Subject: Tender for telehealth carts, public hospital group

We buy for a group of public hospitals. Specialists are scarce at night, so we need a telehealth cart with a video screen. Nurses wheel it to the bedside, and a remote doctor sees, talks and turns the screen and cameras himself. We expect to take 1,000 a year.

The picture must be at least 200 mm high, so that a face looks near life size. The doctor needs a view of the room and a close view of an eye or a monitor. He must turn the screen at least 150° each way at 60°/s, and tilt it 20° up and 55° down at 45°/s. It must stay put without power and give way to a hand. Nurses set the screen's centre anywhere from 1.3 to 1.55 m above the floor, with no more than 60 N.

With the screen forward and lowered, the cart may be 750 mm wide, 800 mm long and 1.9 m high, and weigh 50 kg. It crosses lift gaps of 30 mm. It carries 5 kg on a work surface and 2 kg in a storage space, and people will lean on its handle with 250 N. With the wheels locked, a 100 N push on the screen should not tip it.

It runs five hours away from the wall and charges from 120 V hospital sockets (NEMA 5-15). Our instruments need two USB, two HDMI and one Ethernet socket. Patients need a private handset. Drinks get spilt, and everything is wiped with disinfectant daily. IEC 60601-1 applies. Our porters must be able to change the battery with the cart standing.

We understand that you run a general equipment works with machining, sheet metal, welding, printing and assembly, and that you buy castings, forgings, mouldings, extrusions, springs, rubber, pressings and electronics from outside.

**Design reasoning**

**What the brief turns into**

The hard cases are a 100 N push on a raised screen, 250 N on the handle, and a screen that must go low at a bed yet high for a standing person. I plan for 43 kg and an average draw of 70 W.

**Design decisions**

1. **Hang the screen ahead of the column.** A head on top of the column could not come down past the work surface. A gooseneck carries the pan axis 343 mm ahead of the column's axis, and a curved neck hangs the head from it. At the bottom the chin is 983 mm above the floor, below the tray top at 1,080 mm. The price is an overhang moment of about 27 N m on the lift.

2. **Balance the lift with a gas spring.** The moving part weighs about 125 N. A counterweight would add 12.7 kg and take the cart to 56 kg. A motor would need power for a job that a nurse does once per visit.
   - The spring gives 115 N extended and 138 N compressed. With up to 17 N from a brake pad and 12 N from the seal, a hand needs 138 − 125 + 29 = 42 N, or 49 N with a spring 5% strong.
   - The stroke is 533 mm. Slides of 362 mm, the stroke and two 3 mm bumpers fill the 901 mm column.
   - Rollers 324 mm apart take the overhang: 27 / 0.324 = 83 N at each end, shared by two. Acetal slides guide the arm sideways.

3. **Extrude the column and the gooseneck.** The column's section includes the slide tracks and four M8 screw ports, which a welded tube would need as extra pieces. The gooseneck has 2.5 mm walls in front and behind, and 5 mm sides that take threads. It is bent at radii of 290 and 440 mm. Both are 6063-T6.

4. **Accept what the base can do against tipping.** The wheels can trail 34 mm inward, so the tipping line lies about 0.175 m from the middle.
   - 43 kg weighs 422 N, so 422 × 0.175 / 1.71 = 43 N tips the cart with the screen fully raised, and 52 N at 1.42 m.
   - Holding 100 N needs a tipping line 0.405 m out, which makes the cart 1.09 m wide over its swinging castors, or a mass of 100 kg. The brief allows neither. Even its full 750 mm would give only 58 N.
   - I keep the heavy battery low and put a printed "no pushing" sign, 70 mm across, on the column's front.
   - A sign stops no push, so the base needs fold-out legs that come down with the wheel lock and put the tipping line at least 0.405 m out on every side. They cost weight and, when down, make the cart at least 0.81 m wide and long, over the brief's 750 × 800 mm, so the hospitals must agree to that floor room at the bed. None of the changes I call for is in the model that follows yet, and those against tipping and falling hold up its release.

5. **Use a lead-acid block as ballast.** Five hours at 70 W take 350 Wh. A sealed 12 V 35 Ah battery holds 420 Wh nominally. Its 10.8 kg lie between 61 and 192 mm above the floor, where a lighter pack would make the cart easier to tip. Emptied in five hours it gives about 85%, and conversion passes about 90%: 420 × 0.85 × 0.9 = 321 Wh, or 4.6 hours. The block must hold 350 / (0.85 × 0.9) = 458 Wh even when worn to 80%, so 458 / 0.8 = 573 Wh when new. At the same weight per Wh that adds about 4 kg, and it needs a larger cradle, frame opening and base cover.

6. **Turn the head with one motor type.** Both axes use a 22 mm gearmotor of 0.69 N m and up to 90 rpm, with a 17-tooth pinion. A small bearing steadies the shaft's free end.
   - Pan has a 49-tooth wheel: 0.69 × 2.88 × 0.95 = 1.9 N m. Bringing about 0.1 kg m² to 60°/s in 0.3 s takes 0.35 N m.
   - Tilt has 95 teeth and gives 3.7 N m. The head's moment is about 3.5 N m and felt damping adds 0.75, which is too much. A torsion spring takes 1.1 N m at full upward tilt and leaves about 3.2.
   - Two 6903 bearings, 79 mm apart, carry pan. A 100 N push at the screen loads the lower one most, with 100 × 0.42 / 0.079 = 530 N.

7. **Let the head slip under a hand.** Each wheel is squeezed between lined plates by disc springs. Pan slips at about 5.1 N m and tilt at 10.3, which is 43 N at the chin. That is 1.8 N m at a gearbox rated for 2.4. Absolute encoders read the head itself, so a slip loses no angle. A spring-applied brake on the tilt motor holds the head without power. Weight does not turn the pan axis on a level floor.

8. **Put the leaning load into a plate.** An 8 mm 5052 bracket on the column runs inside the tray and round the handle slot, and ribs under the tray top stand on it. At the column's rear edge the moment is 250 × 0.215 = 54 N m. Counting only the column's 112 mm width, the stress is 45 MPa. Behind the handle slot a bar 23 mm wide remains. As a free-ended beam over the slot's 256 mm it carries 250 × 0.256 / 4 = 16 N m, or 65 MPa, against a yield near 190.

9. **Keep mains and liquid apart.** Mains stays in the base, and the power unit's case is earthed to the frame. The deck roofs the power unit, and the cable holes that matter have raised collars. Air enters under the tub and leaves through slots in the rear cover's upright skirt.

10. **Run the cables without slip rings.** Pan is limited to ±170°, so a harness can twist inside the 13 mm bores of the spindle and hub. The 24 V and USB trunk hangs in a loop behind the gooseneck and takes up the stroke. A redriver at each end restores the USB signal. Four plugs under the tip cap separate the head from the cart.

**Making, at 1,000 a year**

- Covers, pod, tray and head shells: moulded PC-ABS V0, mostly 3 mm walls with draft. Lips keep the head's and pod's seams in line.
- Base frame and neck: cast A356, machined at seats and threads. The neck is cored for its harness.
- Column and gooseneck: extruded, then drilled. The gooseneck is bent between.
- Brackets, chassis, strap and shims: laser-cut sheet, bent where needed.
- Arm tip, column cap and cheeks: milled 6061. Spindle and tilt hub: turned C45. Gear wheels: hobbed brass.
- Bought: castors, gas spring, battery, power unit, gearmotors, bearings, encoders, display, cameras, computer, dock, sockets and handset.

**Assembly and service**

1. Bolt the gas spring and column to the frame. Add cradle, power unit, rear cover and tub.
2. Fit the slides and trunk to the gooseneck, lower it into the column and pin the gas spring.
3. Thread the cap and tray down the gooseneck. Add the pod, battery, base cover and castors.
4. Fit the arm tip and pan housing. Build neck and head on the bench and set both clutches.
5. Hang the head, join its plugs, and set the lift's brake and guide screw.

For a new battery, four screws free the base cover, which lifts 50 mm and comes off forward. The lower head shell carries no lead and slides off to bare the boards.

**Check against the brief**

| Target | Verdict |
|---|---|
| 1,000 a year | the processes chosen suit it; shop hours per cart are still to be worked out |
| 750 × 800 mm, 1.9 m lowered | met as modelled: 678 × 687 mm with castors at their worst, 1.64 m; the legs still to come must fold within it, and exceed it when down |
| 50 kg | open: 43 kg as modelled and about 47 kg with the larger battery, which leaves 3 kg for the legs and the lift's catch; to be weighed |
| Screen centre 1.3 to 1.55 m | met: 1.17 to 1.71 m |
| 60 N to set height | about 49 N at worst; to be tested |
| Pan and tilt range | met: ±170°, 27° up, 65° down |
| Pan and tilt speed | met: 90 and 60°/s |
| Stays put, yields to a hand | tilt met by its brake; pan is held by friction alone, and the lift by its gas spring and friction, both to be tested; the clutches yield, with their torque set on each cart |
| Picture 200 mm high, two views | met: 228 mm, a wide and a zoom camera |
| 30 mm lift gap | met: a 100 mm wheel sinks 50 − √(50² − 15²) = 2.3 mm |
| 5 kg, 2 kg, 250 N | met: the bracket sees 65 MPa at 250 N, and 5 kg is only 49 N; the handle lies 0.157 m behind the rear tipping line, so 250 N gives 39 N m against about 422 × 0.175 = 74; 2 kg pulls an M4 screw of the pod back with 20 × 0.16 / 0.12 = 27 N |
| 100 N push on the screen | **missed: 43 N raised, 52 N at 1.42 m** |
| Five hours | **missed by estimate: about 4.6 hours**, as 70 Wh must cover conversion losses and the lower capacity of a lead-acid block emptied in five hours; the block must grow to 573 Wh, then be tested |
| 120 V, sockets, handset | met: 100–240 V charger with NEMA 5-15 plug; two USB, two HDMI, one Ethernet; USB handset |
| Battery changed standing | met: four cover screws, two strap screws and the two battery leads come off, then 10.8 kg, or about 15 kg with the larger block, lifts out by its loops |
| Spills, disinfectant, IEC 60601-1 | to be tested: liquid at the vents, the pan seam and the tray's gap round the gooseneck, PC-ABS for cracks under the hospitals' disinfectants, insulation and leakage current; the tipping result needs its own risk decision |

Other weak spots stay open. The lift has no lock or fall catch, so if the gas spring fails, the 125 N of arm and head drop with little friction to slow them. That can't stay so above a patient: the lift needs a catch that grips the column whenever the arm sinks faster than a nurse would lower it, proved by drop tests with an empty and a half-empty spring. With a strong gas spring, 20 N of imbalance faces as little as 23 N of friction; if the arm creeps, the brake must be set harder, for which the 60 N limit leaves 11 N. The overhang bends the lowered gooseneck about 1 mm, so its guide screw must be set by hand. The clutches lose some torque as they wear, so a wear test must fix when their nuts are reset. The pan seam is an open gap of 1 mm, not a seal, and needs a skirt that sheds liquid.

design.py (build123d, millimetres) builds the pieces and their assembly, and ends with product, the parts list, where each made piece names the folder of its shop programs. Its other words: bodies: what moves as one, the first standing still; joins: how the copies of a body hold; joints: a tree, each at 0 in the pose drawn; stops: copies that meet at the end of a range; couples: gears, screws, belts and cables; springs: their two ends; cables: drawn only; order: each copy with the way it comes from, and how far; show: about six seconds of the product at work; carries: the load of its use; yearly: how many are made in a year; spec: the ratings, loads, sizes and flows of such a product; drives: what moves each axis; tools: tool points with their payload. Part 1 of 5:

FILE: design.py
"""Telehealth cart: a display head on pan and tilt drives hangs from a gooseneck that slides in the column of a wheeled base.

The column stands on the z axis, the cart's rear is +x and the pod's panels face -y.
"""

import functools
import math
from typing import NamedTuple

from build123d import *


# ---------------------------------------------------------------- axes
LIFT_DOWN, LIFT_UP = 251, 282  # the top goes from 1640 to 2173
PAN_X, PAN_POSE, PAN_RANGE = -343, 45, 170
TILT_UP, TILT_DOWN = 27, 65
GLASS_AHEAD, SCREEN_Z = 52, 1424  # the middle of the glass, from the pan axis and the floor
PIVOT_UP, PIVOT_BACK = 36, 82  # the tilt axis, from the middle of the glass

# ---------------------------------------------------------------- outer shapes
WALL, DRAFT, SHELL_GAP = 3, 1.5, 0.2  # of the mouldings
REBATE, HEAD_LIP, SHELL_LAP, POD_LIP = 1.5, 1.6, 3, 4  # where two mouldings overlap: the outer one's wall, and the inner one's reach
BASE_PLAN = [(-288, 0), (-285, 55), (-270, 103), (-232, 139), (-160, 168), (-80, 185), (0, 190), (62, 184), (114, 160), (143, 113), (155, 55), (158, 0)]
CROWN_PLAN = [(-46, 0), (-44, 18), (-40, 36), (-34, 52), (-21, 64), (-6, 70), (8, 71), (23, 68), (38, 60), (47, 41), (52, 20), (53, 0)]
TUB_PLAN = [(-254, 0), (-252, 50), (-240, 95), (-208, 128), (-147, 154), (-75, 170), (-5, 174), (50, 168), (96, 146), (122, 103), (131, 50), (133, 0)]
COVER_ROWS = [(183, 0.015), (205, 0.15), (228, 0.3), (250, 0.44), (274, 0.59), (310, 0.81), (349, 1)]  # height, and how far the plan has turned into the crown's
TUB_Z, TUB_KNEE, FRAME_Z, DECK_Z, SEAM_Z = 51, 57, 123, 148, 158
SCOOP_Y, SCOOP_Z, SCOOP_R = 58, 226, 40
CASTERS = [(-297, 190), (-297, -190), (139, -232), (139, 232)]
CASTER_POSES = [-62, -33, 22, 0]
LEG_ROOTS = {-297: -55, 139: -24}  # where each pair of legs aims on the centre line
LEG_R, LEG_TAPER, NOTCH_R = 30, 6, 118
WHEEL_D, WHEEL_W, WHEEL_GAP, TRAIL = 100, 26, 32, 34

COLUMN_W, COLUMN_FRONT, COLUMN_REAR, COLUMN_BOW, COLUMN_TOP = 112, -29, 37, 14, 1049
GOOSE_W, GOOSE_SIDE, GOOSE_BOW, GOOSE_X = 86, 34, 6, -3
GOOSE_FOOT, GOOSE_KNEE, GOOSE_BENDS = 412, 1532, [(45, 290), (31, 440)]  # angle and radius of each bend
TIP_W, TIP_NOSE, TIP_Z, TIP_SPLIT, TIP_TOP, CAP_EDGE_R = 84, -351, 1837, 1860, 1889, 3.5
NECK_D, NECK_SEAM = 82, 1762
NECK_MITRE = (1694, 1724)  # the crease in front and behind
NECK_ROWS = [((2, 1679), (74, 1716), 41), ((46, 1663), (110, 1701), 40), ((90, 1640), (146, 1675), 39), ((121, 1606), (174, 1632), 37),
             ((131, 1563), (186, 1570), 34), ((119, 1522), (170, 1503), 29), ((92, 1495), (126, 1460), 24), ((62, 1483), (77, 1441), 20),
             ((32, 1480), (32, 1440), 19)]  # inner and outer edge (x, z) and half width
BARREL_D, BARREL_ENDS = 50, (-30, 27)

TRAY_COLLAR, TRAY_UNDER, TRAY_SEAM, TRAY_TOP, TRAY_WALL, TRAY_RAMP = 1044, 1061, 1068, 1080, 2.5, (25, 100)
TRAY_NOSE, TRAY_SHOULDER, TRAY_CORNER, TRAY_TAIL, TRAY_RS = -52, (-33, 65), (228, 183), 278, (18, 42)
GRIP_X, GRIP_END, GRIP_W = 230, (204, 108), 30
POD_Y, POD_FACE, POD_CREASE, POD_FRONT, POD_REAR = 57, 113, 84, -23, 214
POD_TOP, POD_CHIN, POD_SLOPE, POD_KNEE_R, POD_EDGE_R = 1004, 493, 24, 190, 20

HEAD_W, HEAD_TOP, HEAD_CHIN, HEAD_JAW, HEAD_R = 375, 157, -190, -146, 27  # from the middle of the glass
BEZEL_DEPTH, HEAD_DEPTH = 20, 55
GLASS_W, GLASS_H, GLASS_T, GLASS_R = 354, 265, 2, 9
HOOD_W, HOOD_H, HOOD_Y, HOOD_FRONT, HOOD_BACK = 162, 80, 174, -6, 80
FACE_W, FACE_H, LENS_X, LENS_Y = 140, 57, 40, 167

# ---------------------------------------------------------------- base
CAST_WALL, RIB_W, DECK_TOP, DECK_UNDER = 6, 6, 146, 140
BATTERY, BATTERY_X, BATTERY_Z = (160, 196, 131), -131, 61  # a U1 block on its side
POWER, POWER_X = (100, 186, 52), 59  # behind the axis of the gas spring's nut
CRADLE_T, CRADLE_Y, CRADLE_X, CRADLE_EARS = 2, 102, (-211, 112), (-125, 40)
STRAP_T, STRAP_W, PAD_T, BOLT_Y = 2, 30, 3, 116
CRADLE_BOLTS = [(x, side * BOLT_Y) for x in (-100, 20) for side in (1, -1)]
STRAP_BOLTS = [(BATTERY_X, side * BOLT_Y) for side in (1, -1)]
POWER_BOLTS = [(POWER_X + x, y) for x in (-35, 35) for y in (-70, 70)]
COVER_POST = (100, 20)  # from each caster's stem, along and across its leg: in the tub's scallop, where a driver reaches it
HATCH_POSTS, POST_TOP = [(140, 48), (140, -48)], 172
HATCH_SEAM = [(30, 66), (116, 66), (124, 86), (114, 114), (160, 170), (200, 170)]  # wider than the column, so that the base cover comes off forward
DECK_WAYS = [(72, 112, 36), (72, -112, 36), (-232, 0, 24), (92, -66, 30)]  # x, y and size of the cable holes; only the last, which is sealed, lies over the power unit
EARTH_AT, FUSE_AT = (100, 50), (-60, -135)
CORD_Y, CORD_Z = -110, 170  # where the mains cord leaves the rear cover
ROCKER_D, ROCKER_Z, ROCKER_WALL = 20, 72, 3.7  # low in the tub's front
NUT_WAY = 26  # in tub and cradle, for a socket on the gas spring's nut
INLETS, INLET_SIZE = [(x, side * 130) for x in range(-47, 38, 12) for side in (1, -1)], (40, 4)  # air slots in the tub's floor, beside the cradle
CRADLE_WINDOW = (12, 89, 34)  # x, z and size before the power unit's louvres
DECK_VENTS = [(1, side * 150, 36) for side in (1, -1)]  # x, y and size; they drain the deck too, beside the power unit and on to the tub's slots
OUTLETS, OUTLET_SIZE = [(y, z) for y in (-42, 0, 42) for z in (164, 170, 176)], (35, 1.6)  # in the rear cover's upright skirt, behind the power unit
INSET_T, TUB_BOLT = 1.8, 103

# ---------------------------------------------------------------- column and lift
STRIP_W, STRIP_T = 61, 1.5
COLUMN_WALL, BACK_WALL, COLUMN_BACK = 3, 5, 47
PORTS = [(x, side * y) for x, y in [(-33.5, 24), (36, 38)] for side in (1, -1)]  # screw ports for M8
CAP_T, BRAKE_D, BRAKE_PAD, BRAKE_SPRING, BRAKE_SCREW = 15, 8.5, 6, 11, 10
GOOSE_SAG = 1.2  # more room in cap and tray ahead of the gooseneck, which its overhang bends forward
GUIDE_SCREW_D, GUIDE_SCREW_L, GUIDE_SCREW_TIP = 10, 16, (7, 2)  # the set screw in the cap's front, and its plastic tip
GOOSE_WALL, GOOSE_CHEEK, TRIM_W, TRIM_T, TRIM_FOOT, STRIP_WAY = 2.5, 5, 28, 1, 770, 1.3
TRACK_W, SLIDE_W = 28, 26.6  # the rollers stand 0.7 proud, which leaves 0.7 of play, and 0.4 in the narrowest extrusion
SLIDE_T, SLIDE_SHIM, SLIDE_PAD, SLIDE_PLAY, BUMPER_T = 8, 1, 55, 0.2, 3
ROLLER, ROLLER_RING, ROLLER_END, ROLLER_Z = (15, 24, 5), 17.9, 19, 2.8  # 6802
SLIDE_FOOT = DECK_Z + BUMPER_T + LIFT_DOWN
SLIDE_L = COLUMN_TOP - BUMPER_T - LIFT_UP - SLIDE_FOOT
SLIDE_SCREWS = [SLIDE_FOOT + z for z in (42, SLIDE_L / 2, SLIDE_L - 42)]
SLIDE_PINS = [SLIDE_FOOT + z for z in (70, SLIDE_L - 70)]
TRACK_Y = GOOSE_W / 2 - TRIM_T + SLIDE_SHIM + SLIDE_T + SLIDE_PLAY
GAS_ROD, GAS_TUBE, GAS_EYE, GAS_PIN_D, GAS_PIN_Z = (10, 600), (28, 630), (16, 72), 10, 1062
STRIP_CAP_D = 14  # over the gas spring's pin and its screw
SIGN_D, SIGN_T, SIGN_Z = 70, 0.5, 900  # "no pushing", on the column's front
TRUNK_D, TRUNK_IN, TRUNK_Y, TRUNK_CLIP = 6, 745, 24, 680  # where the cable enters the gooseneck, and where it is clipped to it
CLIP_REACH, CLIP_WALL, CLIP_PILOT = 9, 1.2, 2.9  # a P-clip: from its screw to its cable, its band, and the hole for its screw
COLUMN_WAYS = [(COLUMN_BACK, 0, z) for z in (199, 669, 830)]  # cable holes in the column's back
TONGUE_L, TONGUE_TOP, TONGUE_PLAY, TONGUE_SCREWS = 44, 5, 0.8, [(-3, 11), (-3, 34)]  # the arm tip's tongue in the gooseneck
TONGUE_SHIM = (15, 39)
BRACKET_T = 8
TRAY_SCREWS = [(x, side * y) for x, y in [(130, 95), (194, 144), (259, 45)] for side in (1, -1)]
TRAY_RIB_W, HANDLE_RIB_X, HANDLE_RIB_END = 1.3, 262, (224, 150)  # the handle's rib is an arc through its two bosses

# ---------------------------------------------------------------- pod
GAUGE_AT, GAUGE_SIZE = (141, 941), (92, 41)
PORT_AT, PORT_SIZE, PORT_DEPTH = (141, 864), (84, 90), 8
BADGE_AT, BADGE_SIZE = (141, 784), (70, 31)
SOCKETS = {"USB": [(-19, 23), (-19, -1)], "HDMI": [(19, 23), (19, -1)], "Network": [(0, -23)]}  # from the middle of the port panel
KEYSTONE, KEYSTONE_CUT, KEYSTONE_NOSE, PANEL_T = (14.5, 16), (14.8, 19.3), 6, 1.5  # a keystone module's nose, the cut-out that it latches in, and how far it stands out of that
CARRIER, CARRIER_SCREWS = (112, 76), [(-50.5, 0), (50.5, 0)]
LED_PITCH, LED_COUNT, LED_Y = 4, 17, 9
LAMPS = [(side * 35, y) for side in (-1, 1) for y in (1, -5, -12)]
GAUGE_BOARD, GAUGE_GAP, GAUGE_PLUG, GAUGE_SCREWS = (84, 55), 4, (0, -8), [(x, y) for x in (-37, 37) for y in (-24, 24)]
POD_PLATE_Y, POD_PLATE_T, POD_PLATE = 80, 1.5, (196, 640, 972)  # rear edge, foot and top
POD_POSTS = [(x, z) for x, z in [(94, 660), (160, 680), (94, 800), (186, 800)]] + [(75, 955)]
POD_BOLTS, BIN_BOLTS = [(20, z) for z in (700, 790, 950)], (800, 920)
BIN_AT, BIN_SIZE, BIN_FLOOR, BIN_WALL_H = 840, (96, 250), 80, 70
HUB_AT, HUB_SIZE = (128, 735), (56, 90, 16)
TERMINALS_AT, TERMINALS_SIZE, POD_CLIP_Z = (68, 706), (30, 44, 22), 790
REDRIVER, REDRIVER_Z = (22, 11, 7), 738

# ---------------------------------------------------------------- drives, all
MODULE, PINION_TEETH, PAN_TEETH, TILT_TEETH, GEAR_W, BACKLASH = 0.8, 17, 49, 95, 8, 0.06
BEARING_D, BEARING_OD, BEARING_W, BEARING_RING, SHOULDER_D = 17, 30, 7, 21.2, 27  # 6903
SEAT_D = BEARING_OD - 0.01  # K7: a tighter seat would pinch these thin rings; shoulders and locknuts hold them lengthwise
MOTOR_D, MOTOR_L, MOTOR_PILOT, MOTOR_BOLTS, SHAFT_D, SHAFT_L = 22, 62, 14, 9.5, 4, 32
MOTOR_BRAKE_L = 18  # what the tilt motor's holding brake adds
MOUNT_T, GEAR_GAP, PINION_HUB = 9, 10.8, (11, 7)  # the wall that carries a motor, and the room between it and the gears
STEADY, STEADY_RING = (SHAFT_D, 9, 4), 5.6  # 684, on the end of each motor's shaft
BRIDGE, BRIDGE_SPAN, BRIDGE_BOLT, BRIDGE_PLAY = (42, 11.4), 24, 16, 0.3
JOURNAL_D, KEY_W, KEY_R, FLANGE_D, FLANGE_BOLTS = 20, 3, 8.6, 44, 15  # of the slip clutches
PLATE_D, PLATE_T, LINING_BORE, LINING_T = 36, 2.5, 24, 1
DISC_T, DISC_H, DISCS = 1, 1.6, {"pan": 1, "tilt": 2}  # DIN 2093 C 40 as set, and how many are nested
PLATE_Z = 6.7  # this and the next four from the face on which a clutch's flange stands
WHEEL_Z = PLATE_Z + PLATE_T + LINING_T
CLUTCH_NUT_Z = WHEEL_Z + GEAR_W + LINING_T + PLATE_T
CLUTCH_THREAD_Z = CLUTCH_NUT_Z - 1.5  # the nut can follow the thinnest stack and its wear
CLUTCH_H = round(WHEEL_Z + GEAR_W + GEAR_GAP)
ENCODER_D, ENCODER_H, READER, READER_GAP, READER_BOLTS = 26, 9, (10, 20, 8), 0.5, [(19.5, -7), (19.5, 7)]
CABLE_BORE, BUSH_L, LINER, LINER_FLANGE = 13, 4, (11, 12), (16, 1.5)  # a liner's bore and length
NUT_H, CLUTCH_NUT_H, NOSE_D = 5, 6, 21  # the last bears on an inner ring only
LOCKNUTS = {BEARING_D: (28, NUT_H, BEARING_RING), JOURNAL_D: (32, CLUTCH_NUT_H, 26)}  # DIN 981 KM3 and KM4: outside, height and face
PIN_D, PIN_L, PIN_FIT, STOP_R, PAN_PIN_D, PAN_PIN_UP = 4, 10, 0.02, 30, 5, 5
DOWEL_WAY, DOWEL_SLOT_L = PIN_D + PIN_FIT, 5  # of each pair of dowels, one slips into a hole and one into a slot
POST_D, POST_BODY, POST_L, POST_RELIEF = 10, 8, 36, 3
POST_TIP, POST_TIP_L, POST_HEAD, POST_SOCKET = 4.5, 6, (14, 6), (5, 3.5)
PAN_CENTRES = MODULE * (PINION_TEETH + PAN_TEETH) / 2
TILT_CENTRES = MODULE * (PINION_TEETH + TILT_TEETH) / 2
HOUSING_WALL, SPIGOT_H, TIP_FLOOR, TIP_WALL, TIP_REAR, TIE_SEAT = 3, 3, 1848, 4, -304, 1843
TIE_R, TIE_ANGLES, PAN_STOP_ANGLE, PAN_READER_ANGLE = 31, (0, 115, -115), 60, -60
CUP_D, CUP_FLOOR, CUP_FLOOR_T, NECK_WALL = 74, NECK_SEAM - CLUTCH_H, 10, 5
CAP_WALL, CAP_SCREW_X, BAND_Z, BAND_H, BAND_LEG = 2.5, -381, 1843, 35, 5
CHEEK_IN, CHEEK_R, CHEEK_BOLT, CHEEK_PIN = BARREL_ENDS[1] + CLUTCH_H, 35, 29, 20
TILT_MOTOR_ANGLE, TILT_STOP_ANGLE, TILT_READER_ANGLE, TILT_STOP_R, OVERRUN = -70, -45, 180, 29, 2
ARBOR_FLANGE, STUB_PILOT = (68, 4), 7
FELT_RING, FELT_T = (40, 52), 12
COIL_WIRE, COIL_R, COIL_TURNS, COIL_PITCH, COIL_LEG, COIL_PRELOAD = 2.5, 14, 6.5, 2.8, 18, 65
COIL_REST, ANCHOR_HEAD = 11, 7  # how far along its legs the spring is held, and the screw head that holds one
HARNESS = {"supply": (3.5, 0.5, 1.85), "USB": (3.5, 0.5, -1.85), "pan motor": (3, -2.2, 0), "pan encoder": (2, 2.7, 0)}  # each lead in the neck: its size, and its place in the bundle
HARNESS_D, HARNESS_CLIP, PILLAR = 7.4, 27, (6, 14)  # the bundle, how far its clip lies from the tilt axis, and the spacers under that clip and the tip plate
TIP_PLATE_X, TIP_PLATE_W, TIP_PLATE_R, TIP_PLATE_T = (-32.5, 38), 66, 12, 1.5  # this and the next two from the pan axis
TIP_PILLARS, TIP_CLIP_X = [(-21, 18), (-21, -18), (26, 23)], 32
INLINE_AT, INLINE_ANGLE = (19, 7.5), 35  # where the trunk's two tails end, to each side, and how their plugs lie
GRIP_D, GRIP_UP, COUPLER, COUPLER_UP, COUPLER_WAY = 15, 2.5, (8, 22), 3, 12  # the harness's grip, and a mated plug and socket: each with its height over the plate
COVER_R, COVER_SPAN, COVER_WALL = 44, (26, 96), 2.2

# ---------------------------------------------------------------- head, from the middle of the glass
ACTIVE, LCD, GASKET_T, GASKET_GAP = (304, 228), (327, 254, 11), 1.2, 0.8
LCD_BOLTS = [(x, y) for x in (-115, 115) for y in (-105, 105)]
VOICE_SLOTS = [(-145, 280), (-154, 242), (-163, 190), (-172, 120)]  # height and length
VOICE_W, CLOTH_T, FACE_T = 3, 1, 3
LENSES = {"wide": (LENS_X, 43, 0), "zoom": (-LENS_X, 56, 4)}  # x, ring diameter, height of its boss
EYELETS = [(5, LENS_Y + 17, 8), (5, LENS_Y - 7, 5), (5, LENS_Y - 18, 5)]  # x, y, diameter: microphone and two light sensors
PINHOLES, PINHOLE_D = [(73 + 31 * k, 145) for k in range(4)], 2  # of the room microphones, beside the camera hood
CHASSIS_T, CHASSIS_INSET = 2.5, 6
BEZEL_POSTS = [(x, y) for x in (-173, 173) for y in (-110, 0, 110)]
SHELL_WELLS = [(x, y) for x in (-145, 145) for y in (-110, 115)]
SPEAKERS, SPEAKER_SIZE, SPEAKER_BOLT = [(x, -153) for x in (-90, -30, 30, 90)], (56, 22, 16), 22
COMPUTER_AT, COMPUTER_SIZE, STANDOFF = (0, -78), (146, 102), 8  # a 3.5-inch board
MOTION_AT, MOTION_SIZE = (128, -50), (66, 98)
MOTION_PLUGS = {"supply": (-19, 49), "pan motor": (-4, 49), "tilt motor": (14, 49),
                "pan encoder": (-33, 31), "tilt encoder": (-33, 20), "computer": (-33, -14), "amplifier": (-33, -30)}  # mouths on the board's edge
AMP_AT, AMP_SIZE = (-125, -55), (44, 54)
SHELF_T, SHELF_Y, SHELF_W, SHELF_END, SHELF_BOLTS = 2, 147, 114, 48, [(-20, 124), (20, 124)]
CAMERA_BOLTS, BUTTON_AT, REAR_USBS = [(-10, 40), (10, 40)], (-150, 88), [(-122, 100), (-92, 100)]
SHELL_SEAM = 72  # above the tilt joint and all the boards
VENTS = [(x, y) for x in (-36, 36) for y in [*range(-118, -40, 9), *range(96, 124, 9)]]

GROMMETS = {  # hole, wall, bore and lip
    "Mains grommet": (DECK_WAYS[3][2], DECK_TOP - DECK_UNDER, 7, 1.5), "Deck grommet": (DECK_WAYS[0][2], DECK_TOP - DECK_UNDER, 29, 1.5),
    "Switch grommet": (DECK_WAYS[2][2], DECK_TOP - DECK_UNDER, 17, 1.5), "Column grommet": (22, BACK_WALL, 17, 1.2), "Thin grommet": (20, GOOSE_WALL, 16.5, 0.8),
}
COLLARS = {"Mains grommet": 8, "Deck grommet": 8}  # these stand above any liquid on the deck


# ================================================================ features that many pieces share
UP, DOWN = (0, 0, 1), (0, 0, -1)
FROM_FOOT = (Align.CENTER, Align.CENTER, Align.MIN)
PITCH = {2: 0.4, 2.5: 0.45, 3: 0.5, 4: 0.7, 5: 0.8, 6: 1, 8: 1.25, 10: 1.5, 12: 1.75}
CLEAR = {2: 2.4, 2.5: 2.9, 3: 3.4, 4: 4.5, 5: 5.5, 6: 6.6, 8: 9}
CORE = {2: 1.6, 2.5: 2.05, 3: 2.5, 4: 3.3, 5: 4.2, 6: 5, 8: 6.8, 10: 8.5, 12: 10.2}


class Bore(NamedTuple):
    """A drilled hole: its mouth, direction, drill and depth; tap and thread depth, countersink, counterbore (diameter, depth), or reamer, if any."""

    at: tuple
    along: tuple
    d: float
    depth: float
    tap: float = 0
    thread: float = 0
    sink: float = 0
    counter: tuple = ()
    ream: bool = False
    blind: bool = False


def tapped(at, along, size, thread, through=False):
    return Bore(at, along, CORE[size], thread + (0 if through else 3 * PITCH[size]), size, thread, blind=not through)


def pin_hole(at, along, d, depth, blind=False):
    """Reamed under size, so that an m6 pin is tight in it."""
    return Bore(at, along, d - PIN_FIT, depth, ream=True, blind=blind)


def drill(bores):
    """Takes the bores out of the part that is being built."""
    cutters = []
    for b in bores:
        mouth = Plane(b.at, z_dir=b.along)
        steps = [(b.d, b.depth), (b.tap, b.thread), b.counter or (0, 0)]
        cutters += [Solid.make_cylinder(d / 2, depth, mouth) for d, depth in steps if d]
        if b.sink:
            cutters.append(Solid.make_cone(b.sink / 2, 0, b.sink / 2, mouth))
    add(cutters, mode=Mode.SUBTRACT)


def polar(radius, angle):
    return radius * math.cos(math.radians(angle)), radius * math.sin(math.radians(angle))


def corners(at, size, inset):
    return [(at[0] + i * (size[0] / 2 - inset), at[1] + j * (size[1] / 2 - inset)) for i in (-1, 1) for j in (-1, 1)]


def facing(at, way):
    """A place whose z points that way."""
    return Location(Plane(at, z_dir=way))


def cone(at, way, d, length, draft):
    """A round post or core pin of diameter d at its start, which widens along its way by the draft angle."""
    return Solid.make_cone(d / 2, d / 2 + length * math.tan(math.radians(draft)), length, Plane(at, z_dir=way))


def rounded(width, height, radius):
    """A rectangle with round corners; a radius of half its height makes it an oval."""
    with BuildSketch() as outline:
        if radius >= height / 2:
            SlotOverall(width, height)
        else:
            RectangleRounded(width, height, radius)
    return outline.sketch


def prism(outline, way, length, taper=0.0):
    with BuildPart() as body:
        extrude(outline, length, dir=way, taper=taper)
    return body.part


def screw_bosses(tips, way, skin, screw, floor=2.0):
    """Bosses for thread-forming screws, from their tips to the shell whose outer body is skin, cored to within floor of its surface."""
    posts, pilots = [], []
    for tip in tips:
        spot, normal = max(skin.find_intersection_points(Axis(tip, way)), key=lambda hit: hit[0].dot(Vector(way)))
        reach = (spot - Vector(tip)).length
        posts.append(cone(tip, way, 2 * screw, reach + 2 * screw, 0.75).split(Plane(spot, z_dir=normal).offset(-1.5), Keep.BOTTOM))
        pilots.append(cone(tip, way, 0.8 * screw + 0.1, reach - floor, -0.3))
    add(posts)
    add(pilots, mode=Mode.SUBTRACT)


def turned(profile):
    """A piece of revolution about z, from its (radius, z) outline."""
    with BuildPart() as piece:
        with BuildSketch(Plane.XZ):
            Polygon(*profile, align=None)
        revolve(axis=Axis.Z)
    return piece.part


def ring(bore, outside, height, edge=0.0):
    r, big = bore / 2, outside / 2
    if not edge:
        return [(r, 0), (big, 0), (big, height), (r, height)]
    return [(r, edge), (r + edge, 0), (big - edge, 0), (big, edge), (big, height - edge), (big - edge, height), (r + edge, height), (r, height - edge)]


def gear_outline(teeth):
    """Involute teeth of 20 degrees, the first on +x."""
    pitch = MODULE * teeth / 2
    base, tip, root = pitch * math.cos(math.radians(20)), pitch + MODULE, pitch - 1.25 * MODULE
    unrolled = lambda r: math.degrees(math.tan(a := math.acos(min(base / r, 1))) - a)
    half = lambda r: 90 / teeth - math.degrees(BACKLASH / 2 / pitch) + unrolled(pitch) - unrolled(r)
    radii = [max(base, root), pitch, tip]
    edges = []
    for k in range(teeth):
        mid = 360 * k / teeth
        rise, fall = ([polar(r, mid + way * half(r)) for r in radii] for way in (-1, 1))
        feet = [polar(root, a) for a in (mid - half(root), mid + half(root), mid + 360 / teeth - half(root))]
        edges += [Edge.make_three_point_arc(*rise), Edge.make_line(rise[2], fall[2]), Edge.make_three_point_arc(*fall[::-1]), Edge.make_line(*feet[1:])]
        if base > root:
            edges += [Edge.make_line(feet[0], rise[0]), Edge.make_line(fall[0], feet[1])]
    return Face(Wire(edges))


# ================================================================ outer bodies, from which the shells are cut
def plan(half, z, inset=0.0):
    """A smooth outline at height z through the points of one half and their mirror images, drawn in by inset."""
    ring = [Vector(x, y, z) for x, y in half + [(x, -y) for x, y in half[-2:0:-1]]]
    knots = list(range(len(ring) + 1))
    curve = Edge.make_spline(ring, periodic=True, parameters=knots)
    inward = [Vector(curve.geom_adaptor().DN(k, 1)).cross(Vector(0, 0, 1)).normalized() for k in knots]
    return Wire([Edge.make_spline([p + n * inset for p, n in zip(ring, inward)], periodic=True, parameters=knots)])


def blend(start, end, share):
    return [(a + (c - a) * share, b + (d - b) * share) for (a, b), (c, d) in zip(start, end)]


@functools.cache
def cover_body(wall=0.0):
    """The base cover before its sides are scooped; with wall, the room under it."""
    past = 1 if wall else 0
    rows = [plan(blend(BASE_PLAN, CROWN_PLAN, share), z - wall * 0.87, wall * 0.57) for z, share in COVER_ROWS]
    skirt = Solid.make_loft([plan(BASE_PLAN, SEAM_Z - past, wall), rows[0]], ruled=True)
    return skirt.fuse(Solid.make_loft(rows))


def scoop(side, deeper=0.0):
    """What is scooped out of one side of the base cover."""
    lean = (COVER_ROWS[-1][0] - SCOOP_Z) * math.tan(math.radians(DRAFT))
    y, z = SCOOP_Y - deeper, SCOOP_Z - deeper
    with BuildPart() as cutter:
        with BuildSketch(Plane.YZ) as section:
            Polygon(*[(side * u, v) for u, v in [(y + lean, z), (250, z), (250, 400), (y - lean * 0.4, 400)]][::side], align=None)
            fillet(section.vertices().sort_by_distance((0, 0))[0], SCOOP_R + deeper)
        extrude(amount=320, both=True)
    return cutter.part


TUB_KNEE_PLAN, TUB_STEP = blend(TUB_PLAN, BASE_PLAN, 0.05), 2


@functools.cache
def tub_body(wall=0.0):
    """The tub, scalloped where the casters swing; with wall, the room in it."""
    rows = [(TUB_Z + wall, TUB_PLAN, 5), (TUB_KNEE + wall / 2, TUB_KNEE_PLAN, 0), (FRAME_Z + bool(wall), BASE_PLAN, TUB_STEP)]
    with BuildPart() as tub:
        add(Solid.make_loft([plan(half, z, inset + wall * 1.1) for z, half, inset in rows], ruled=True))
        with Locations([(x, y, FRAME_Z - WALL + 2 * wall) for x, y in CASTERS]):
            Cone(NOTCH_R + wall + 2, NOTCH_R + wall, 80, align=(Align.CENTER, Align.CENTER, Align.MAX), mode=Mode.SUBTRACT)
    return tub.part


def leg_frame(x, y):
    """A leg's own frame: origin on the caster's stem, x pointing inward."""
    return Location((x, y), math.degrees(math.atan2(-y, LEG_ROOTS[x] - x)))


def leg_outline(inset=0.0, length=150):
    r = LEG_R - inset
    tx, ty = polar(r, 90 + LEG_TAPER)
    far = ty + (length - tx) * math.tan(math.radians(LEG_TAPER))
    with BuildSketch() as leg:
        with BuildLine():
            ThreePointArc((tx, ty), (-r, 0), (tx, -ty))
            Polyline((tx, -ty), (length, -far), (length, far), (tx, ty))
        make_face()
    return leg.sketch


def bowed(front, rear, width, bow, corner):
    """A section with flat sides and a bowed front and back."""
    with BuildSketch() as section:
        with BuildLine():
            ThreePointArc((front, width / 2), (front - bow, 0), (front, -width / 2))
            Line((front, -width / 2), (rear, -width / 2))
            ThreePointArc((rear, -width / 2), (rear + bow, 0), (rear, width / 2))
            Line((rear, width / 2), (front, width / 2))
        make_face()
        fillet(section.vertices(), corner)
    return section.sketch


def column_outline(more=0.0):
    return bowed(COLUMN_FRONT - more / 2, COLUMN_REAR + more / 2, COLUMN_W + 2 * more, COLUMN_BOW + more / 2, 2 + more)


def goose_outline(more=0.0):
    return bowed(GOOSE_X - GOOSE_SIDE / 2 - more, GOOSE_X + GOOSE_SIDE / 2 + more, GOOSE_W + 2 * more, GOOSE_BOW, 2 + more)


def goose_line(start=GOOSE_FOOT, beyond=0.0):
    """The gooseneck's centre line as (x, z), from the height start to beyond its end."""
    with BuildLine() as path:
        leg = Line((GOOSE_X, start), (GOOSE_X, GOOSE_KNEE))
        for angle, radius in GOOSE_BENDS:
            leg = JernArc(leg @ 1, leg % 1, radius, angle)
        if beyond:
            Line(leg @ 1, leg @ 1 + (leg % 1) * beyond)
    return Wire(path.edges())


GOOSE_BOW_R = GOOSE_W**2 / 8 / GOOSE_BOW + GOOSE_BOW / 2
GOOSE_LEAN = 90 - sum(angle for angle, _ in GOOSE_BENDS)
GOOSE_END = Plane(Plane.XZ.from_local_coords(goose_line() @ 1), x_dir=(0, 1, 0), z_dir=Vector(1, 0, 0).rotate(Axis.Y, GOOSE_LEAN))  # z points into the tube


def tip_outline(inset=0.0):
    r = TIP_W / 2 - inset
    with BuildSketch() as tip:
        with BuildLine():
            ThreePointArc((TIP_NOSE, r), (TIP_NOSE - r, 0), (TIP_NOSE, -r))
            Polyline((TIP_NOSE, -r), (TIP_NOSE + 80, -r), (TIP_NOSE + 80, r), (TIP_NOSE, r))
        make_face()
    return tip.sketch


def cap_body(wall=0.0):
    """The crown of the arm tip, which carries the gooseneck's bowed back on to the nose."""
    nose, r = TIP_NOSE - TIP_W / 2, GOOSE_BOW_R
    back = GOOSE_END.from_local_coords((0, GOOSE_SIDE / 2 + GOOSE_BOW))
    rise = Vector(nose - back.X, 0, TIP_TOP + 1 - back.Z).normalized()
    with BuildPart() as cap:
        extrude(Pos(0, 0, TIP_SPLIT - bool(wall)) * tip_outline(wall + SHELL_GAP), 40, dir=(0, 0, 1), taper=1)
        with Locations(Plane(back - Vector(0, 0, r), x_dir=(0, 1, 0), z_dir=rise)):
            Cylinder(r - wall, 400, mode=Mode.INTERSECT)
        crown = cap.faces().sort_by(Axis.Z)[-1]
        fillet([e for e in crown.edges() if e.center().X < TIP_NOSE + 70], CAP_EDGE_R - wall)
    return cap.part


def neck_section(inner, outer, half, wall=0.0):
    """An oval across the neck, from its inner to its outer edge."""
    a, b = Vector(inner[0], 0, inner[1]), Vector(outer[0], 0, outer[1])
    along = (b - a) / 2 - (b - a).normalized() * wall
    ring = [(a + b) / 2 + along * u + Vector(0, (half - wall) * v, 0) for u, v in (polar(1, 22.5 * k) for k in range(16))]
    return Wire([Edge.make_spline(ring, periodic=True, parameters=list(range(17)))])


@functools.cache
def neck_body(top, wall=0.0):
    """The neck's tube from the height top down to the tilt axis, about the pan axis; with wall, the room in it."""
    r = NECK_D / 2
    mitre = neck_section((-r, NECK_MITRE[0] + 0.6 * wall), (r, NECK_MITRE[1] - 0.8 * wall), r, wall)
    sleeve = Solid.make_loft([neck_section((-r, top), (r, top), r, wall), mitre], ruled=True)
    return sleeve.fuse(Solid.make_loft([mitre] + [neck_section(*row, wall) for row in NECK_ROWS]))


def tray_outline(inset=0.0):
    (sx, sy), (cx, cy) = TRAY_SHOULDER, TRAY_CORNER
    with BuildSketch() as tray:
        with BuildLine():
            ThreePointArc((sx, sy), (TRAY_NOSE, 0), (sx, -sy))
            Line((sx, -sy), (cx, -cy))
            ThreePointArc((cx, -cy), (TRAY_TAIL, 0), (cx, cy))
            Line((cx, cy), (sx, sy))
        make_face()
        for k in (0, 1):
            fillet([v for v in tray.vertices() if abs(v.X - (sx, cx)[k]) < 0.01], TRAY_RS[k])
        if inset:
            offset(amount=-inset)
    return tray.sketch


def grip_outline(more=0.0):
    """The slot behind which the tray's rear edge is the push handle."""
    with BuildSketch() as slot:
        SlotArc(Edge.make_three_point_arc(GRIP_END, (GRIP_X, 0), (GRIP_END[0], -GRIP_END[1])), GRIP_W + 2 * more)
    return slot.sketch


@functools.cache
def tray_body(up, wall=0.0):
    """The tray above or below its seam; with wall, the room in that half."""
    way, past = (1 if up else -1), bool(wall)
    seam = Pos(0, 0, TRAY_SEAM - way * past)
    with BuildPart() as tray:
        if up:
            extrude(seam * tray_outline(wall), TRAY_TOP - wall - seam.position.Z, dir=(0, 0, 1), taper=12)
            fillet(tray.faces().sort_by(Axis.Z)[-1].edges(), 6 - wall)
        else:
            extrude(seam * tray_outline(wall), 26, dir=(0, 0, -1), taper=6)
            with BuildSketch(Plane.XZ) as side:
                low, high = TRAY_COLLAR + wall, TRAY_UNDER + wall
                Polygon((-80, low), (TRAY_RAMP[0], low), (TRAY_RAMP[1], high), (300, high), (300, TRAY_TOP), (-80, TRAY_TOP), align=None)
                fillet([v for v in side.vertices() if v.X in TRAY_RAMP], 100)
            extrude(amount=200, both=True, mode=Mode.INTERSECT)
            if not wall:
                rim = [f for f in tray.faces() if abs(f.normal_at().Z) < 0.5]
                fillet([e for f in tray.faces() if f.normal_at().Z < -0.5 for e in f.edges() if any(e in g.edges() for g in rim)], 3.5)
        extrude(Pos(0, 0, TRAY_SEAM - way * 2) * grip_outline(wall), 24, dir=(0, 0, way), taper=-8, mode=Mode.SUBTRACT)
    return tray.part


def pod_outline(inset=0.0, front=-90):
    """The pod from the side, as (x, z)."""
    rise = math.tan(math.radians(POD_SLOPE))
    chin = POD_CHIN + inset * math.hypot(1, rise)
    rear, top = POD_REAR - inset, POD_TOP - inset
    with BuildSketch() as side:
        Polygon((front, chin + (front - POD_FRONT) * rise), (rear, chin + (rear - POD_FRONT) * rise), (rear, top - 2), (front, top + 2), align=None)
        knee, corner = side.vertices().group_by(Axis.X)[-1].sort_by(Axis.Y)
        fillet(knee, POD_KNEE_R - inset)
        fillet(side.vertices().sort_by_distance(corner)[0], POD_EDGE_R + 8 - inset)
    return side.sketch


@functools.cache
def pod_body(wall=0.0):
    """The pod's -y side, which flares from the column to its panel face; with wall, the room in it."""
    flare = Plane((POD_CREASE, -POD_FACE, 0), z_dir=(POD_Y + 2 - POD_FACE, POD_FRONT - POD_CREASE, 0)).offset(-wall)
    with BuildPart() as pod:
        extrude(Plane.XZ * pod_outline(wall - 1.5), POD_FACE - wall, dir=(0, -1, 0), taper=DRAFT)
        split(bisect_by=flare, keep=Keep.BOTTOM)
        fillet(max(pod.edges().filter_by(Axis.Z), key=lambda e: (round(-e.center().Y), -e.center().X)), POD_EDGE_R + 4 - wall)
        faces = [f for f in pod.faces() if f.normal_at().Y < -0.5]
        fillet([e for f in faces for e in f.edges() if e.center().X > POD_FRONT - 62 and sum(e in g.edges() for g in faces) == 1], POD_EDGE_R - wall)
        if not wall:
            split(bisect_by=Plane.YZ.offset(POD_FRONT))
        split(bisect_by=Plane.XZ.offset(POD_Y - bool(wall)))
    return pod.part


def head_outline(inset=0.0):
    """The head from behind: x across, y up from the middle of the glass."""
    w = HEAD_W / 2
    with BuildSketch() as head:
        with BuildLine():
            Polyline((w, HEAD_JAW), (w, HEAD_TOP), (-w, HEAD_TOP), (-w, HEAD_JAW))
            ThreePointArc((-w, HEAD_JAW), (0, HEAD_CHIN), (w, HEAD_JAW))
        make_face()
        fillet(head.vertices(), HEAD_R)
        if inset:
            offset(amount=-inset)
    return head.sketch


@functools.cache
def head_body(front, wall=0.0):
    """The head ahead of or behind its seam, with the camera hood; z runs back from the glass. With wall, the room in that half."""
    way = -1 if front else 1
    seam = Pos(0, 0, BEZEL_DEPTH - way * bool(wall))
    hood = Pos(0, HOOD_Y) * rounded(HOOD_W - 2 * wall, HOOD_H - 2 * wall, HOOD_H / 2)
    halves = [(head_outline(wall), 0, DRAFT, 5), (hood, HOOD_FRONT, DRAFT, 8)] if front else [(head_outline(wall), HEAD_DEPTH, 16, 12), (hood, HOOD_BACK, 4, 20)]
    bodies = []
    for outline, end, taper, edge in halves:
        with BuildPart() as half:
            extrude(seam * outline, abs(end - seam.position.Z) - wall, dir=(0, 0, way), taper=taper)
            fillet(half.faces().sort_by(Axis.Z)[0 if front else -1].edges(), edge - wall)
        bodies.append(half.part)
    return bodies[0] + bodies[1]


# ================================================================ base
TUB_BOLTS = [tuple((leg_frame(*c) * Pos(TUB_BOLT, 0)).position)[:2] for c in CASTERS]
COVER_POSTS = [tuple((leg_frame(x, y) * Pos(COVER_POST[0], -math.copysign(COVER_POST[1], y))).position)[:2] for x, y in CASTERS]
BOSS_FOOT = 130  # of the bosses under the column
FRAME_BORES = (
    [tapped((*c, FRAME_Z), UP, 12, 14) for c in CASTERS]  # caster stems
    + [tapped((*p, FRAME_Z), UP, 4, 10) for p in TUB_BOLTS]
    + [tapped((*p, FRAME_Z), UP, 5, 12) for p in CRADLE_BOLTS]
    + [tapped((*p, DECK_TOP), DOWN, 5, 12) for p in STRAP_BOLTS]
    + [tapped((*p, DECK_TOP), DOWN, 4, DECK_TOP - DECK_UNDER, through=True) for p in (EARTH_AT, FUSE_AT)]
    + [Bore((*p, DECK_Z), DOWN, CLEAR[8], DECK_Z - BOSS_FOOT) for p in PORTS + [(GOOSE_X, 0)]]
)
POST_BORES = [Bore((*p, POST_TOP), DOWN, CLEAR[4], POST_TOP - DECK_UNDER) for p in COVER_POSTS + HATCH_POSTS]
FRAME_RIBS = (
    [((x, -200), (x, 200)) for x in (PORTS[0][0], PORTS[2][0])]
    + [((BATTERY_X, y), (PORTS[2][0], y)) for y in (-BOLT_Y, BOLT_Y)]
    + [((x, y), (BATTERY_X if x < 0 else PORTS[2][0], math.copysign(BOLT_Y, y))) for x, y in TUB_BOLTS]
    + [((PORTS[0][0], 0), (PORTS[2][0], 0))]
    + [(c, p) for c, p in zip(CASTERS, TUB_BOLTS)]
)


def frame_casting(stock=0.0):
    """The frame before it is drilled, with draft from the deck's underside; stock is left on its foot and on the column's seat."""
    foot = FRAME_Z - stock
    outer = Solid.make_loft([plan(BASE_PLAN, foot, 0.1), plan(BASE_PLAN, DECK_UNDER, -0.4), plan(BASE_PLAN, SEAM_Z)], ruled=True)
    with BuildPart() as leg:
        for way, length in ((DOWN, DECK_UNDER - foot), (UP, DECK_Z - DECK_UNDER)):
            extrude(Pos(0, 0, DECK_UNDER) * leg_outline(-0.3), length, dir=way, taper=1.5)
        fillet(leg.faces().sort_by(Axis.Z)[-1].edges(), 3)
    skin = outer.fuse(*[leg_frame(*c) * leg.part for c in CASTERS])
    hollow = Solid.make_loft([plan(BASE_PLAN, foot - 1, CAST_WALL - 0.5), plan(BASE_PLAN, DECK_UNDER, CAST_WALL + 0.3)], ruled=True)
    rim = Solid.make_loft([plan(BASE_PLAN, foot - 2, 0.6), plan(BASE_PLAN, DECK_Z, -0.9)], ruled=True)
    channel = prism(Pos(0, 0, foot - 1) * leg_outline(CAST_WALL - 0.5, 110), UP, DECK_UNDER - foot + 1, 2)
    with BuildPart() as pockets:
        add(hollow)
        add([(leg_frame(*c) * channel).cut(rim) for c in CASTERS])
        for a, b in FRAME_RIBS:
            with BuildSketch(Plane.XY.offset(FRAME_Z + 2)):
                SlotCenterPoint((Vector(a) + Vector(b)) / 2, b, RIB_W - 1)
            extrude(amount=20, taper=-2, mode=Mode.SUBTRACT)
        pads = [(c, 30) for c in CASTERS] + [(p, 13) for p in TUB_BOLTS + CRADLE_BOLTS + STRAP_BOLTS]
        add([cone((*p, foot - 2), UP, d, 25, 2) for p, d in pads], mode=Mode.SUBTRACT)
        add([cone((*p, BOSS_FOOT), UP, 23, 15, 2) for p in PORTS + [(GOOSE_X, 0)]], mode=Mode.SUBTRACT)
        add([cone((*p, BOSS_FOOT), DOWN, 21, 9, 3) for p in PORTS + [(GOOSE_X, 0)]])
    with BuildPart() as frame:
        add(skin)
        add(Solid.make_loft([plan(BASE_PLAN, DECK_TOP, CAST_WALL), plan(BASE_PLAN, SEAM_Z + 1, CAST_WALL - 0.6)], ruled=True), mode=Mode.SUBTRACT)
        add([cone((*p, POST_TOP), DOWN, 11.5, POST_TOP - DECK_TOP + 1, 2) for p in COVER_POSTS + HATCH_POSTS])
        extrude(Pos(0, 0, DECK_Z + stock) * column_outline(2), 4 + stock, dir=DOWN, taper=-3)
        add(pockets.part, mode=Mode.SUBTRACT)
        with BuildSketch(Plane.XY.offset(DECK_UNDER - 1)):
            with Locations((BATTERY_X, 0)):
                RectangleRounded(BATTERY[0] + 5, BATTERY[1] + 8, 5)
            for x, y, d in DECK_WAYS + DECK_VENTS:
                with Locations((x, y)):
                    Circle(d / 2)
        extrude(amount=12, taper=-2, mode=Mode.SUBTRACT)
    return frame.part


def make_base_frame():
    with BuildPart() as frame:
        add(frame_casting())
        drill(FRAME_BORES + POST_BORES)
    return frame.part


TUB_FRONT = Edge.make_line((TUB_KNEE_PLAN[0][0], 0, TUB_KNEE), (BASE_PLAN[0][0] + TUB_STEP, 0, FRAME_Z))
SEAT_PLAY = 0.04  # between a flat flange and a curved wall
ROCKER_WAY = (TUB_FRONT % 0).rotate(Axis.Y, 90)
ROCKER_BORE = Bore(tuple(TUB_FRONT @ ((ROCKER_Z - TUB_KNEE) / (FRAME_Z - TUB_KNEE)) - ROCKER_WAY * SEAT_PLAY), tuple(ROCKER_WAY), ROCKER_D + 0.25, WALL + 1)


def tub_moulding():
    with BuildPart() as tub:
        add(tub_body())
        add(tub_body(WALL), mode=Mode.SUBTRACT)
        drill([Bore((*p, FRAME_Z), DOWN, d, WALL) for points, d in ((TUB_BOLTS, CLEAR[4]), (COVER_POSTS, 11)) for p in points])  # the cover's screws pass the large ones
        drill([Bore((GOOSE_X, 0, TUB_Z), UP, NUT_WAY, WALL)])
        with BuildSketch(Plane.XY.offset(TUB_Z)):
            with Locations(INLETS):
                SlotOverall(*INLET_SIZE, rotation=90)
        extrude(amount=WALL, mode=Mode.SUBTRACT)
    return tub.part


def make_tub():
    with BuildPart() as tub:
        add(tub_moulding())
        drill([ROCKER_BORE])
    return tub.part


def column_gap(rear=False):
    """The way of the column through the base covers, with a window behind each side inset; in the rear cover this runs out at the seam."""
    crown = Pos(0, 0, COVER_ROWS[-1][0] + 1)
    window = crown * Pos((COLUMN_FRONT + COLUMN_REAR) / 2, 0) * rounded(COLUMN_REAR - COLUMN_FRONT + 3, 2 * SCOOP_Y + (32 if rear else 12), 2)
    return [prism(crown * post_outline(0.5), DOWN, 30, -1), prism(window, DOWN, 135, -1)]


def hatch_zone(more=0.0):
    """All that lies behind the seam of the rear cover."""
    with BuildPart() as zone:
        with BuildSketch(Plane.XY.offset(SEAM_Z - 5)):
            Polygon(*[(x, -y) for x, y in HATCH_SEAM], *HATCH_SEAM[::-1], align=None)
            offset(amount=more, kind=Kind.INTERSECTION)
        extrude(amount=200, taper=0.7)
    return zone.part


@functools.cache
def cover_room(wall):
    return cover_body(wall).cut(scoop(1, INSET_T + wall), scoop(-1, INSET_T + wall))


@functools.cache
def cover_shell():
    """Base cover and rear cover as one, without the side insets."""
    with BuildPart() as shell:
        add(cover_body())
        add([scoop(1, INSET_T), scoop(-1, INSET_T)], mode=Mode.SUBTRACT)
        add(cover_room(WALL), mode=Mode.SUBTRACT)
        add(column_gap(), mode=Mode.SUBTRACT)
    return shell.part


def make_base_cover():
    with BuildPart() as cover:
        add(cover_shell())
        add(hatch_zone(0.3), mode=Mode.SUBTRACT)
        screw_bosses([(*p, POST_TOP) for p in COVER_POSTS], UP, cover_body(), 4.2, 4)
    return cover.part


CORD_SEAT, CORD_WAY = max(cover_body().find_intersection_points(Axis((0, CORD_Y, CORD_Z), (1, 0, 0))), key=lambda hit: hit[0].X)
CORD_BORE = Bore(tuple(CORD_SEAT + CORD_WAY * SEAT_PLAY), tuple(-CORD_WAY), 12, WALL + 1)  # for the cord's bushing
OUTLET_ROOT = BASE_PLAN[-1][0] - 12


def outlets():
    """Warm air and charging gas leave here. Their sills slope outward, and nothing that drips from above can enter."""
    with BuildPart() as slots:
        with BuildSketch(Plane.YZ.offset(OUTLET_ROOT)):
            with Locations(OUTLETS):
                Rectangle(*OUTLET_SIZE)
        extrude(amount=14, taper=-4)
    return slots.solids()


def rear_cover_moulding():
    with BuildPart() as cover:
        add(cover_shell())
        add(hatch_zone(-0.3), mode=Mode.INTERSECT)
        add([scoop(side, INSET_T + 2 * SHELL_GAP) for side in (1, -1)], mode=Mode.SUBTRACT)  # the insets come off over it with the base cover
        add([*column_gap(rear=True), *outlets()], mode=Mode.SUBTRACT)
        screw_bosses([(*p, POST_TOP) for p in HATCH_POSTS], UP, cover_body(), 4.2, 5)
    return cover.part


def make_rear_cover():
    with BuildPart() as cover:
        add(rear_cover_moulding())
        drill([CORD_BORE])
    return cover.part


def make_side_inset(side):
    with BuildPart() as inset:
        add(cover_body())
        add(scoop(side, INSET_T), mode=Mode.INTERSECT)
        add(scoop(side), mode=Mode.SUBTRACT)
    return inset.part


def hat(half, low, high, brim, t):
    """The section of a channel with brims, as (y, z): its floor's outer face at low, the brims' far face at high; bent at an inner radius of t."""
    way = 1 if high > low else -1
    side = [(half, low), (half, high - way * t), (brim, high - way * t), (brim, high), (half - t, high), (half - t, low + way * t)]
    with BuildSketch(Plane.YZ) as section:
        Polygon(*(side + [(-y, z) for y, z in side[::-1]])[::way], align=None)
        for (y, z), radius in zip(side, (2 * t, t, 0, 0, 2 * t, t)):
            if radius:
                fillet([v for v in section.vertices() if math.dist((abs(v.X), v.Y), (y, z)) < 0.01], radius)
    return section.sketch


CRADLE_BRIM, CRADLE_FLOOR = BOLT_Y + 10, CRADLE_Y - 2 * CRADLE_T - 3
CRADLE_HOLES = [(p, CLEAR[4]) for p in POWER_BOLTS] + [((GOOSE_X, 0), NUT_WAY)]

def make_battery_cradle():
    floor = BATTERY_Z - CRADLE_T
    with BuildPart() as cradle:
        extrude(Pos(CRADLE_EARS[0], 0, 0) * hat(CRADLE_Y, floor, FRAME_Z, CRADLE_BRIM, CRADLE_T), CRADLE_EARS[1] - CRADLE_EARS[0], dir=(1, 0, 0))
        with BuildSketch(Plane.XY.offset(floor)):
            with Locations((sum(CRADLE_X) / 2, 0)):
                RectangleRounded(CRADLE_X[1] - CRADLE_X[0], 2 * CRADLE_FLOOR, 20)
        extrude(amount=CRADLE_T)
        with BuildSketch(Plane.XZ):
            with Locations(CRADLE_WINDOW[:2]):
                RectangleRounded(CRADLE_WINDOW[2], CRADLE_WINDOW[2], 5)
        extrude(amount=CRADLE_Y, both=True, mode=Mode.SUBTRACT)
        drill([Bore((*p, FRAME_Z), DOWN, CLEAR[5], CRADLE_T) for p in CRADLE_BOLTS] + [Bore((*p, floor), UP, d, CRADLE_T) for p, d in CRADLE_HOLES])
    return cradle.part


STRAP_TOP = BATTERY_Z + BATTERY[2] + PAD_T - 1 + STRAP_T  # the pad is squeezed by a third


def make_battery_strap():
    with BuildPart() as strap:
        extrude(hat(CRADLE_Y + 1, STRAP_TOP, DECK_TOP, CRADLE_BRIM, STRAP_T), STRAP_W / 2, both=True)
        drill([Bore((0, y, DECK_TOP), UP, CLEAR[5], STRAP_T) for _, y in STRAP_BOLTS])
    return strap.part


def pad_outline():
    return rounded(STRAP_W - 2, BATTERY[1] - 16, 3)


def make_battery_pad():
    with BuildPart() as pad:
        extrude(pad_outline(), PAD_T, dir=UP)
    return pad.part


# ================================================================ column, lift and tray
def post_outline(more=0.0):
    """The column's outside: flat at the back for the pod."""
    with BuildSketch() as outline:
        add(column_outline(more))
        split(bisect_by=Plane.YZ.offset(COLUMN_BACK + more), keep=Keep.BOTTOM)
    return outline.sketch


def column_section():
    with BuildSketch() as room:
        add(bowed(COLUMN_FRONT + 1.5, COLUMN_REAR - 1.5, 2 * TRACK_Y, COLUMN_BOW - 1.5, 2))
        split(bisect_by=Plane.YZ.offset(COLUMN_BACK - BACK_WALL), keep=Keep.BOTTOM)
        with Locations(PORTS):
            Circle(CORE[8] / 2 + COLUMN_WALL, mode=Mode.SUBTRACT)
        fillet([v for v in room.vertices() if any(math.dist((v.X, v.Y), p) < CORE[8] for p in PORTS)], 1)
        with Locations((GOOSE_X, 0)), GridLocations(TRACK_W + COLUMN_WALL, 2 * TRACK_Y, 2, 2):
            RectangleRounded(COLUMN_WALL, 12, 1, mode=Mode.SUBTRACT)  # the lips of the tracks
    with BuildSketch() as section:
        add(post_outline())
        add(room.sketch, mode=Mode.SUBTRACT)
        with Locations(PORTS):
            Circle(CORE[8] / 2, mode=Mode.SUBTRACT)
        with Locations([((COLUMN_FRONT + COLUMN_REAR) / 2, side * COLUMN_W / 2) for side in (1, -1)]):
            Rectangle(STRIP_W + 0.4, 2 * STRIP_T, mode=Mode.SUBTRACT)
    return section.sketch


COLUMN_BORES = (
    [tapped((*p, z), way, 8, 26) for p in PORTS for z, way in ((DECK_Z, UP), (COLUMN_TOP, DOWN))]
    + [Bore(p, (-1, 0, 0), GROMMETS["Column grommet"][0], BACK_WALL) for p in COLUMN_WAYS]
    + [tapped((COLUMN_BACK, y, z), (-1, 0, 0), 4, BACK_WALL, through=True) for y, z in [(side * y, z) for y, z in POD_BOLTS for side in (1, -1)] + [(0, z) for z in BIN_BOLTS]]
)


def make_column():
    with BuildPart() as column:
        extrude(Pos(0, 0, DECK_Z) * column_section(), COLUMN_TOP - DECK_Z, dir=UP)
        drill(COLUMN_BORES)
    return column.part


STRIP_FOOT = 330  # behind the side inset
STRIP_L = TRAY_COLLAR - 0.5 - STRIP_FOOT


def make_column_strip():
    with BuildPart() as strip:
        Box(STRIP_W, STRIP_T, STRIP_L, align=FROM_FOOT)
    return strip.part


GOOSE_BACK = GOOSE_X + GOOSE_SIDE / 2 + GOOSE_BOW
CAP_NOSE = COLUMN_FRONT - COLUMN_BOW
CAP_BORES = [Bore((*p, CAP_T), DOWN, CLEAR[8], CAP_T) for p in PORTS]
BRAKE_BORE = Bore((COLUMN_BACK, 0, CAP_T / 2), (-1, 0, 0), BRAKE_D, COLUMN_BACK - GOOSE_BACK + 2, 10, 13, blind=True)
GUIDE_BORE = tapped((CAP_NOSE, 0, CAP_T / 2), (1, 0, 0), GUIDE_SCREW_D, GUIDE_SCREW_L, through=True)


def goose_opening():
    """It is wide enough for a gooseneck strip to pass beside its groove."""
    return bowed(GOOSE_X - GOOSE_SIDE / 2 - 1.5 - GOOSE_SAG, GOOSE_X + GOOSE_SIDE / 2 + 1.5, GOOSE_W + 2 * STRIP_WAY, GOOSE_BOW - 0.5, 3.5)


def make_column_cap():
    with BuildPart() as cap:
        with BuildSketch():
            add(post_outline())
            add(goose_opening(), mode=Mode.SUBTRACT)
        extrude(amount=CAP_T)
        drill(CAP_BORES + [BRAKE_BORE, GUIDE_BORE])
    return cap.part


BRAKE_PAD_PROFILE = [(0, 0), (3.7, 0), (4.15, 0.45), (4.15, BRAKE_PAD), (0, BRAKE_PAD)]
BRAKE_COIL = dict(wire=1.4, outer=7.8, active_coils=4, free_length=13.2)  # 70 N as set


def make_brake_pad():
    return turned(BRAKE_PAD_PROFILE)


def make_brake_spring():
    return turned(ring(BRAKE_COIL["outer"] - 2 * BRAKE_COIL["wire"], BRAKE_COIL["outer"], BRAKE_SPRING))


SLIDE_RELIEF = 1
SLIDE_BORES = [Bore((z - SLIDE_FOOT, 0, SLIDE_T - SLIDE_RELIEF * (k == 1)), DOWN, CLEAR[5], SLIDE_T, counter=(10.5, 4 - SLIDE_RELIEF * (k == 1))) for k, z in enumerate(SLIDE_SCREWS)]
SLIDE_PIN_BORE = Bore((SLIDE_PINS[0] - SLIDE_FOOT, 0, SLIDE_T - SLIDE_RELIEF), DOWN, DOWEL_WAY, SLIDE_T - SLIDE_RELIEF, ream=True)
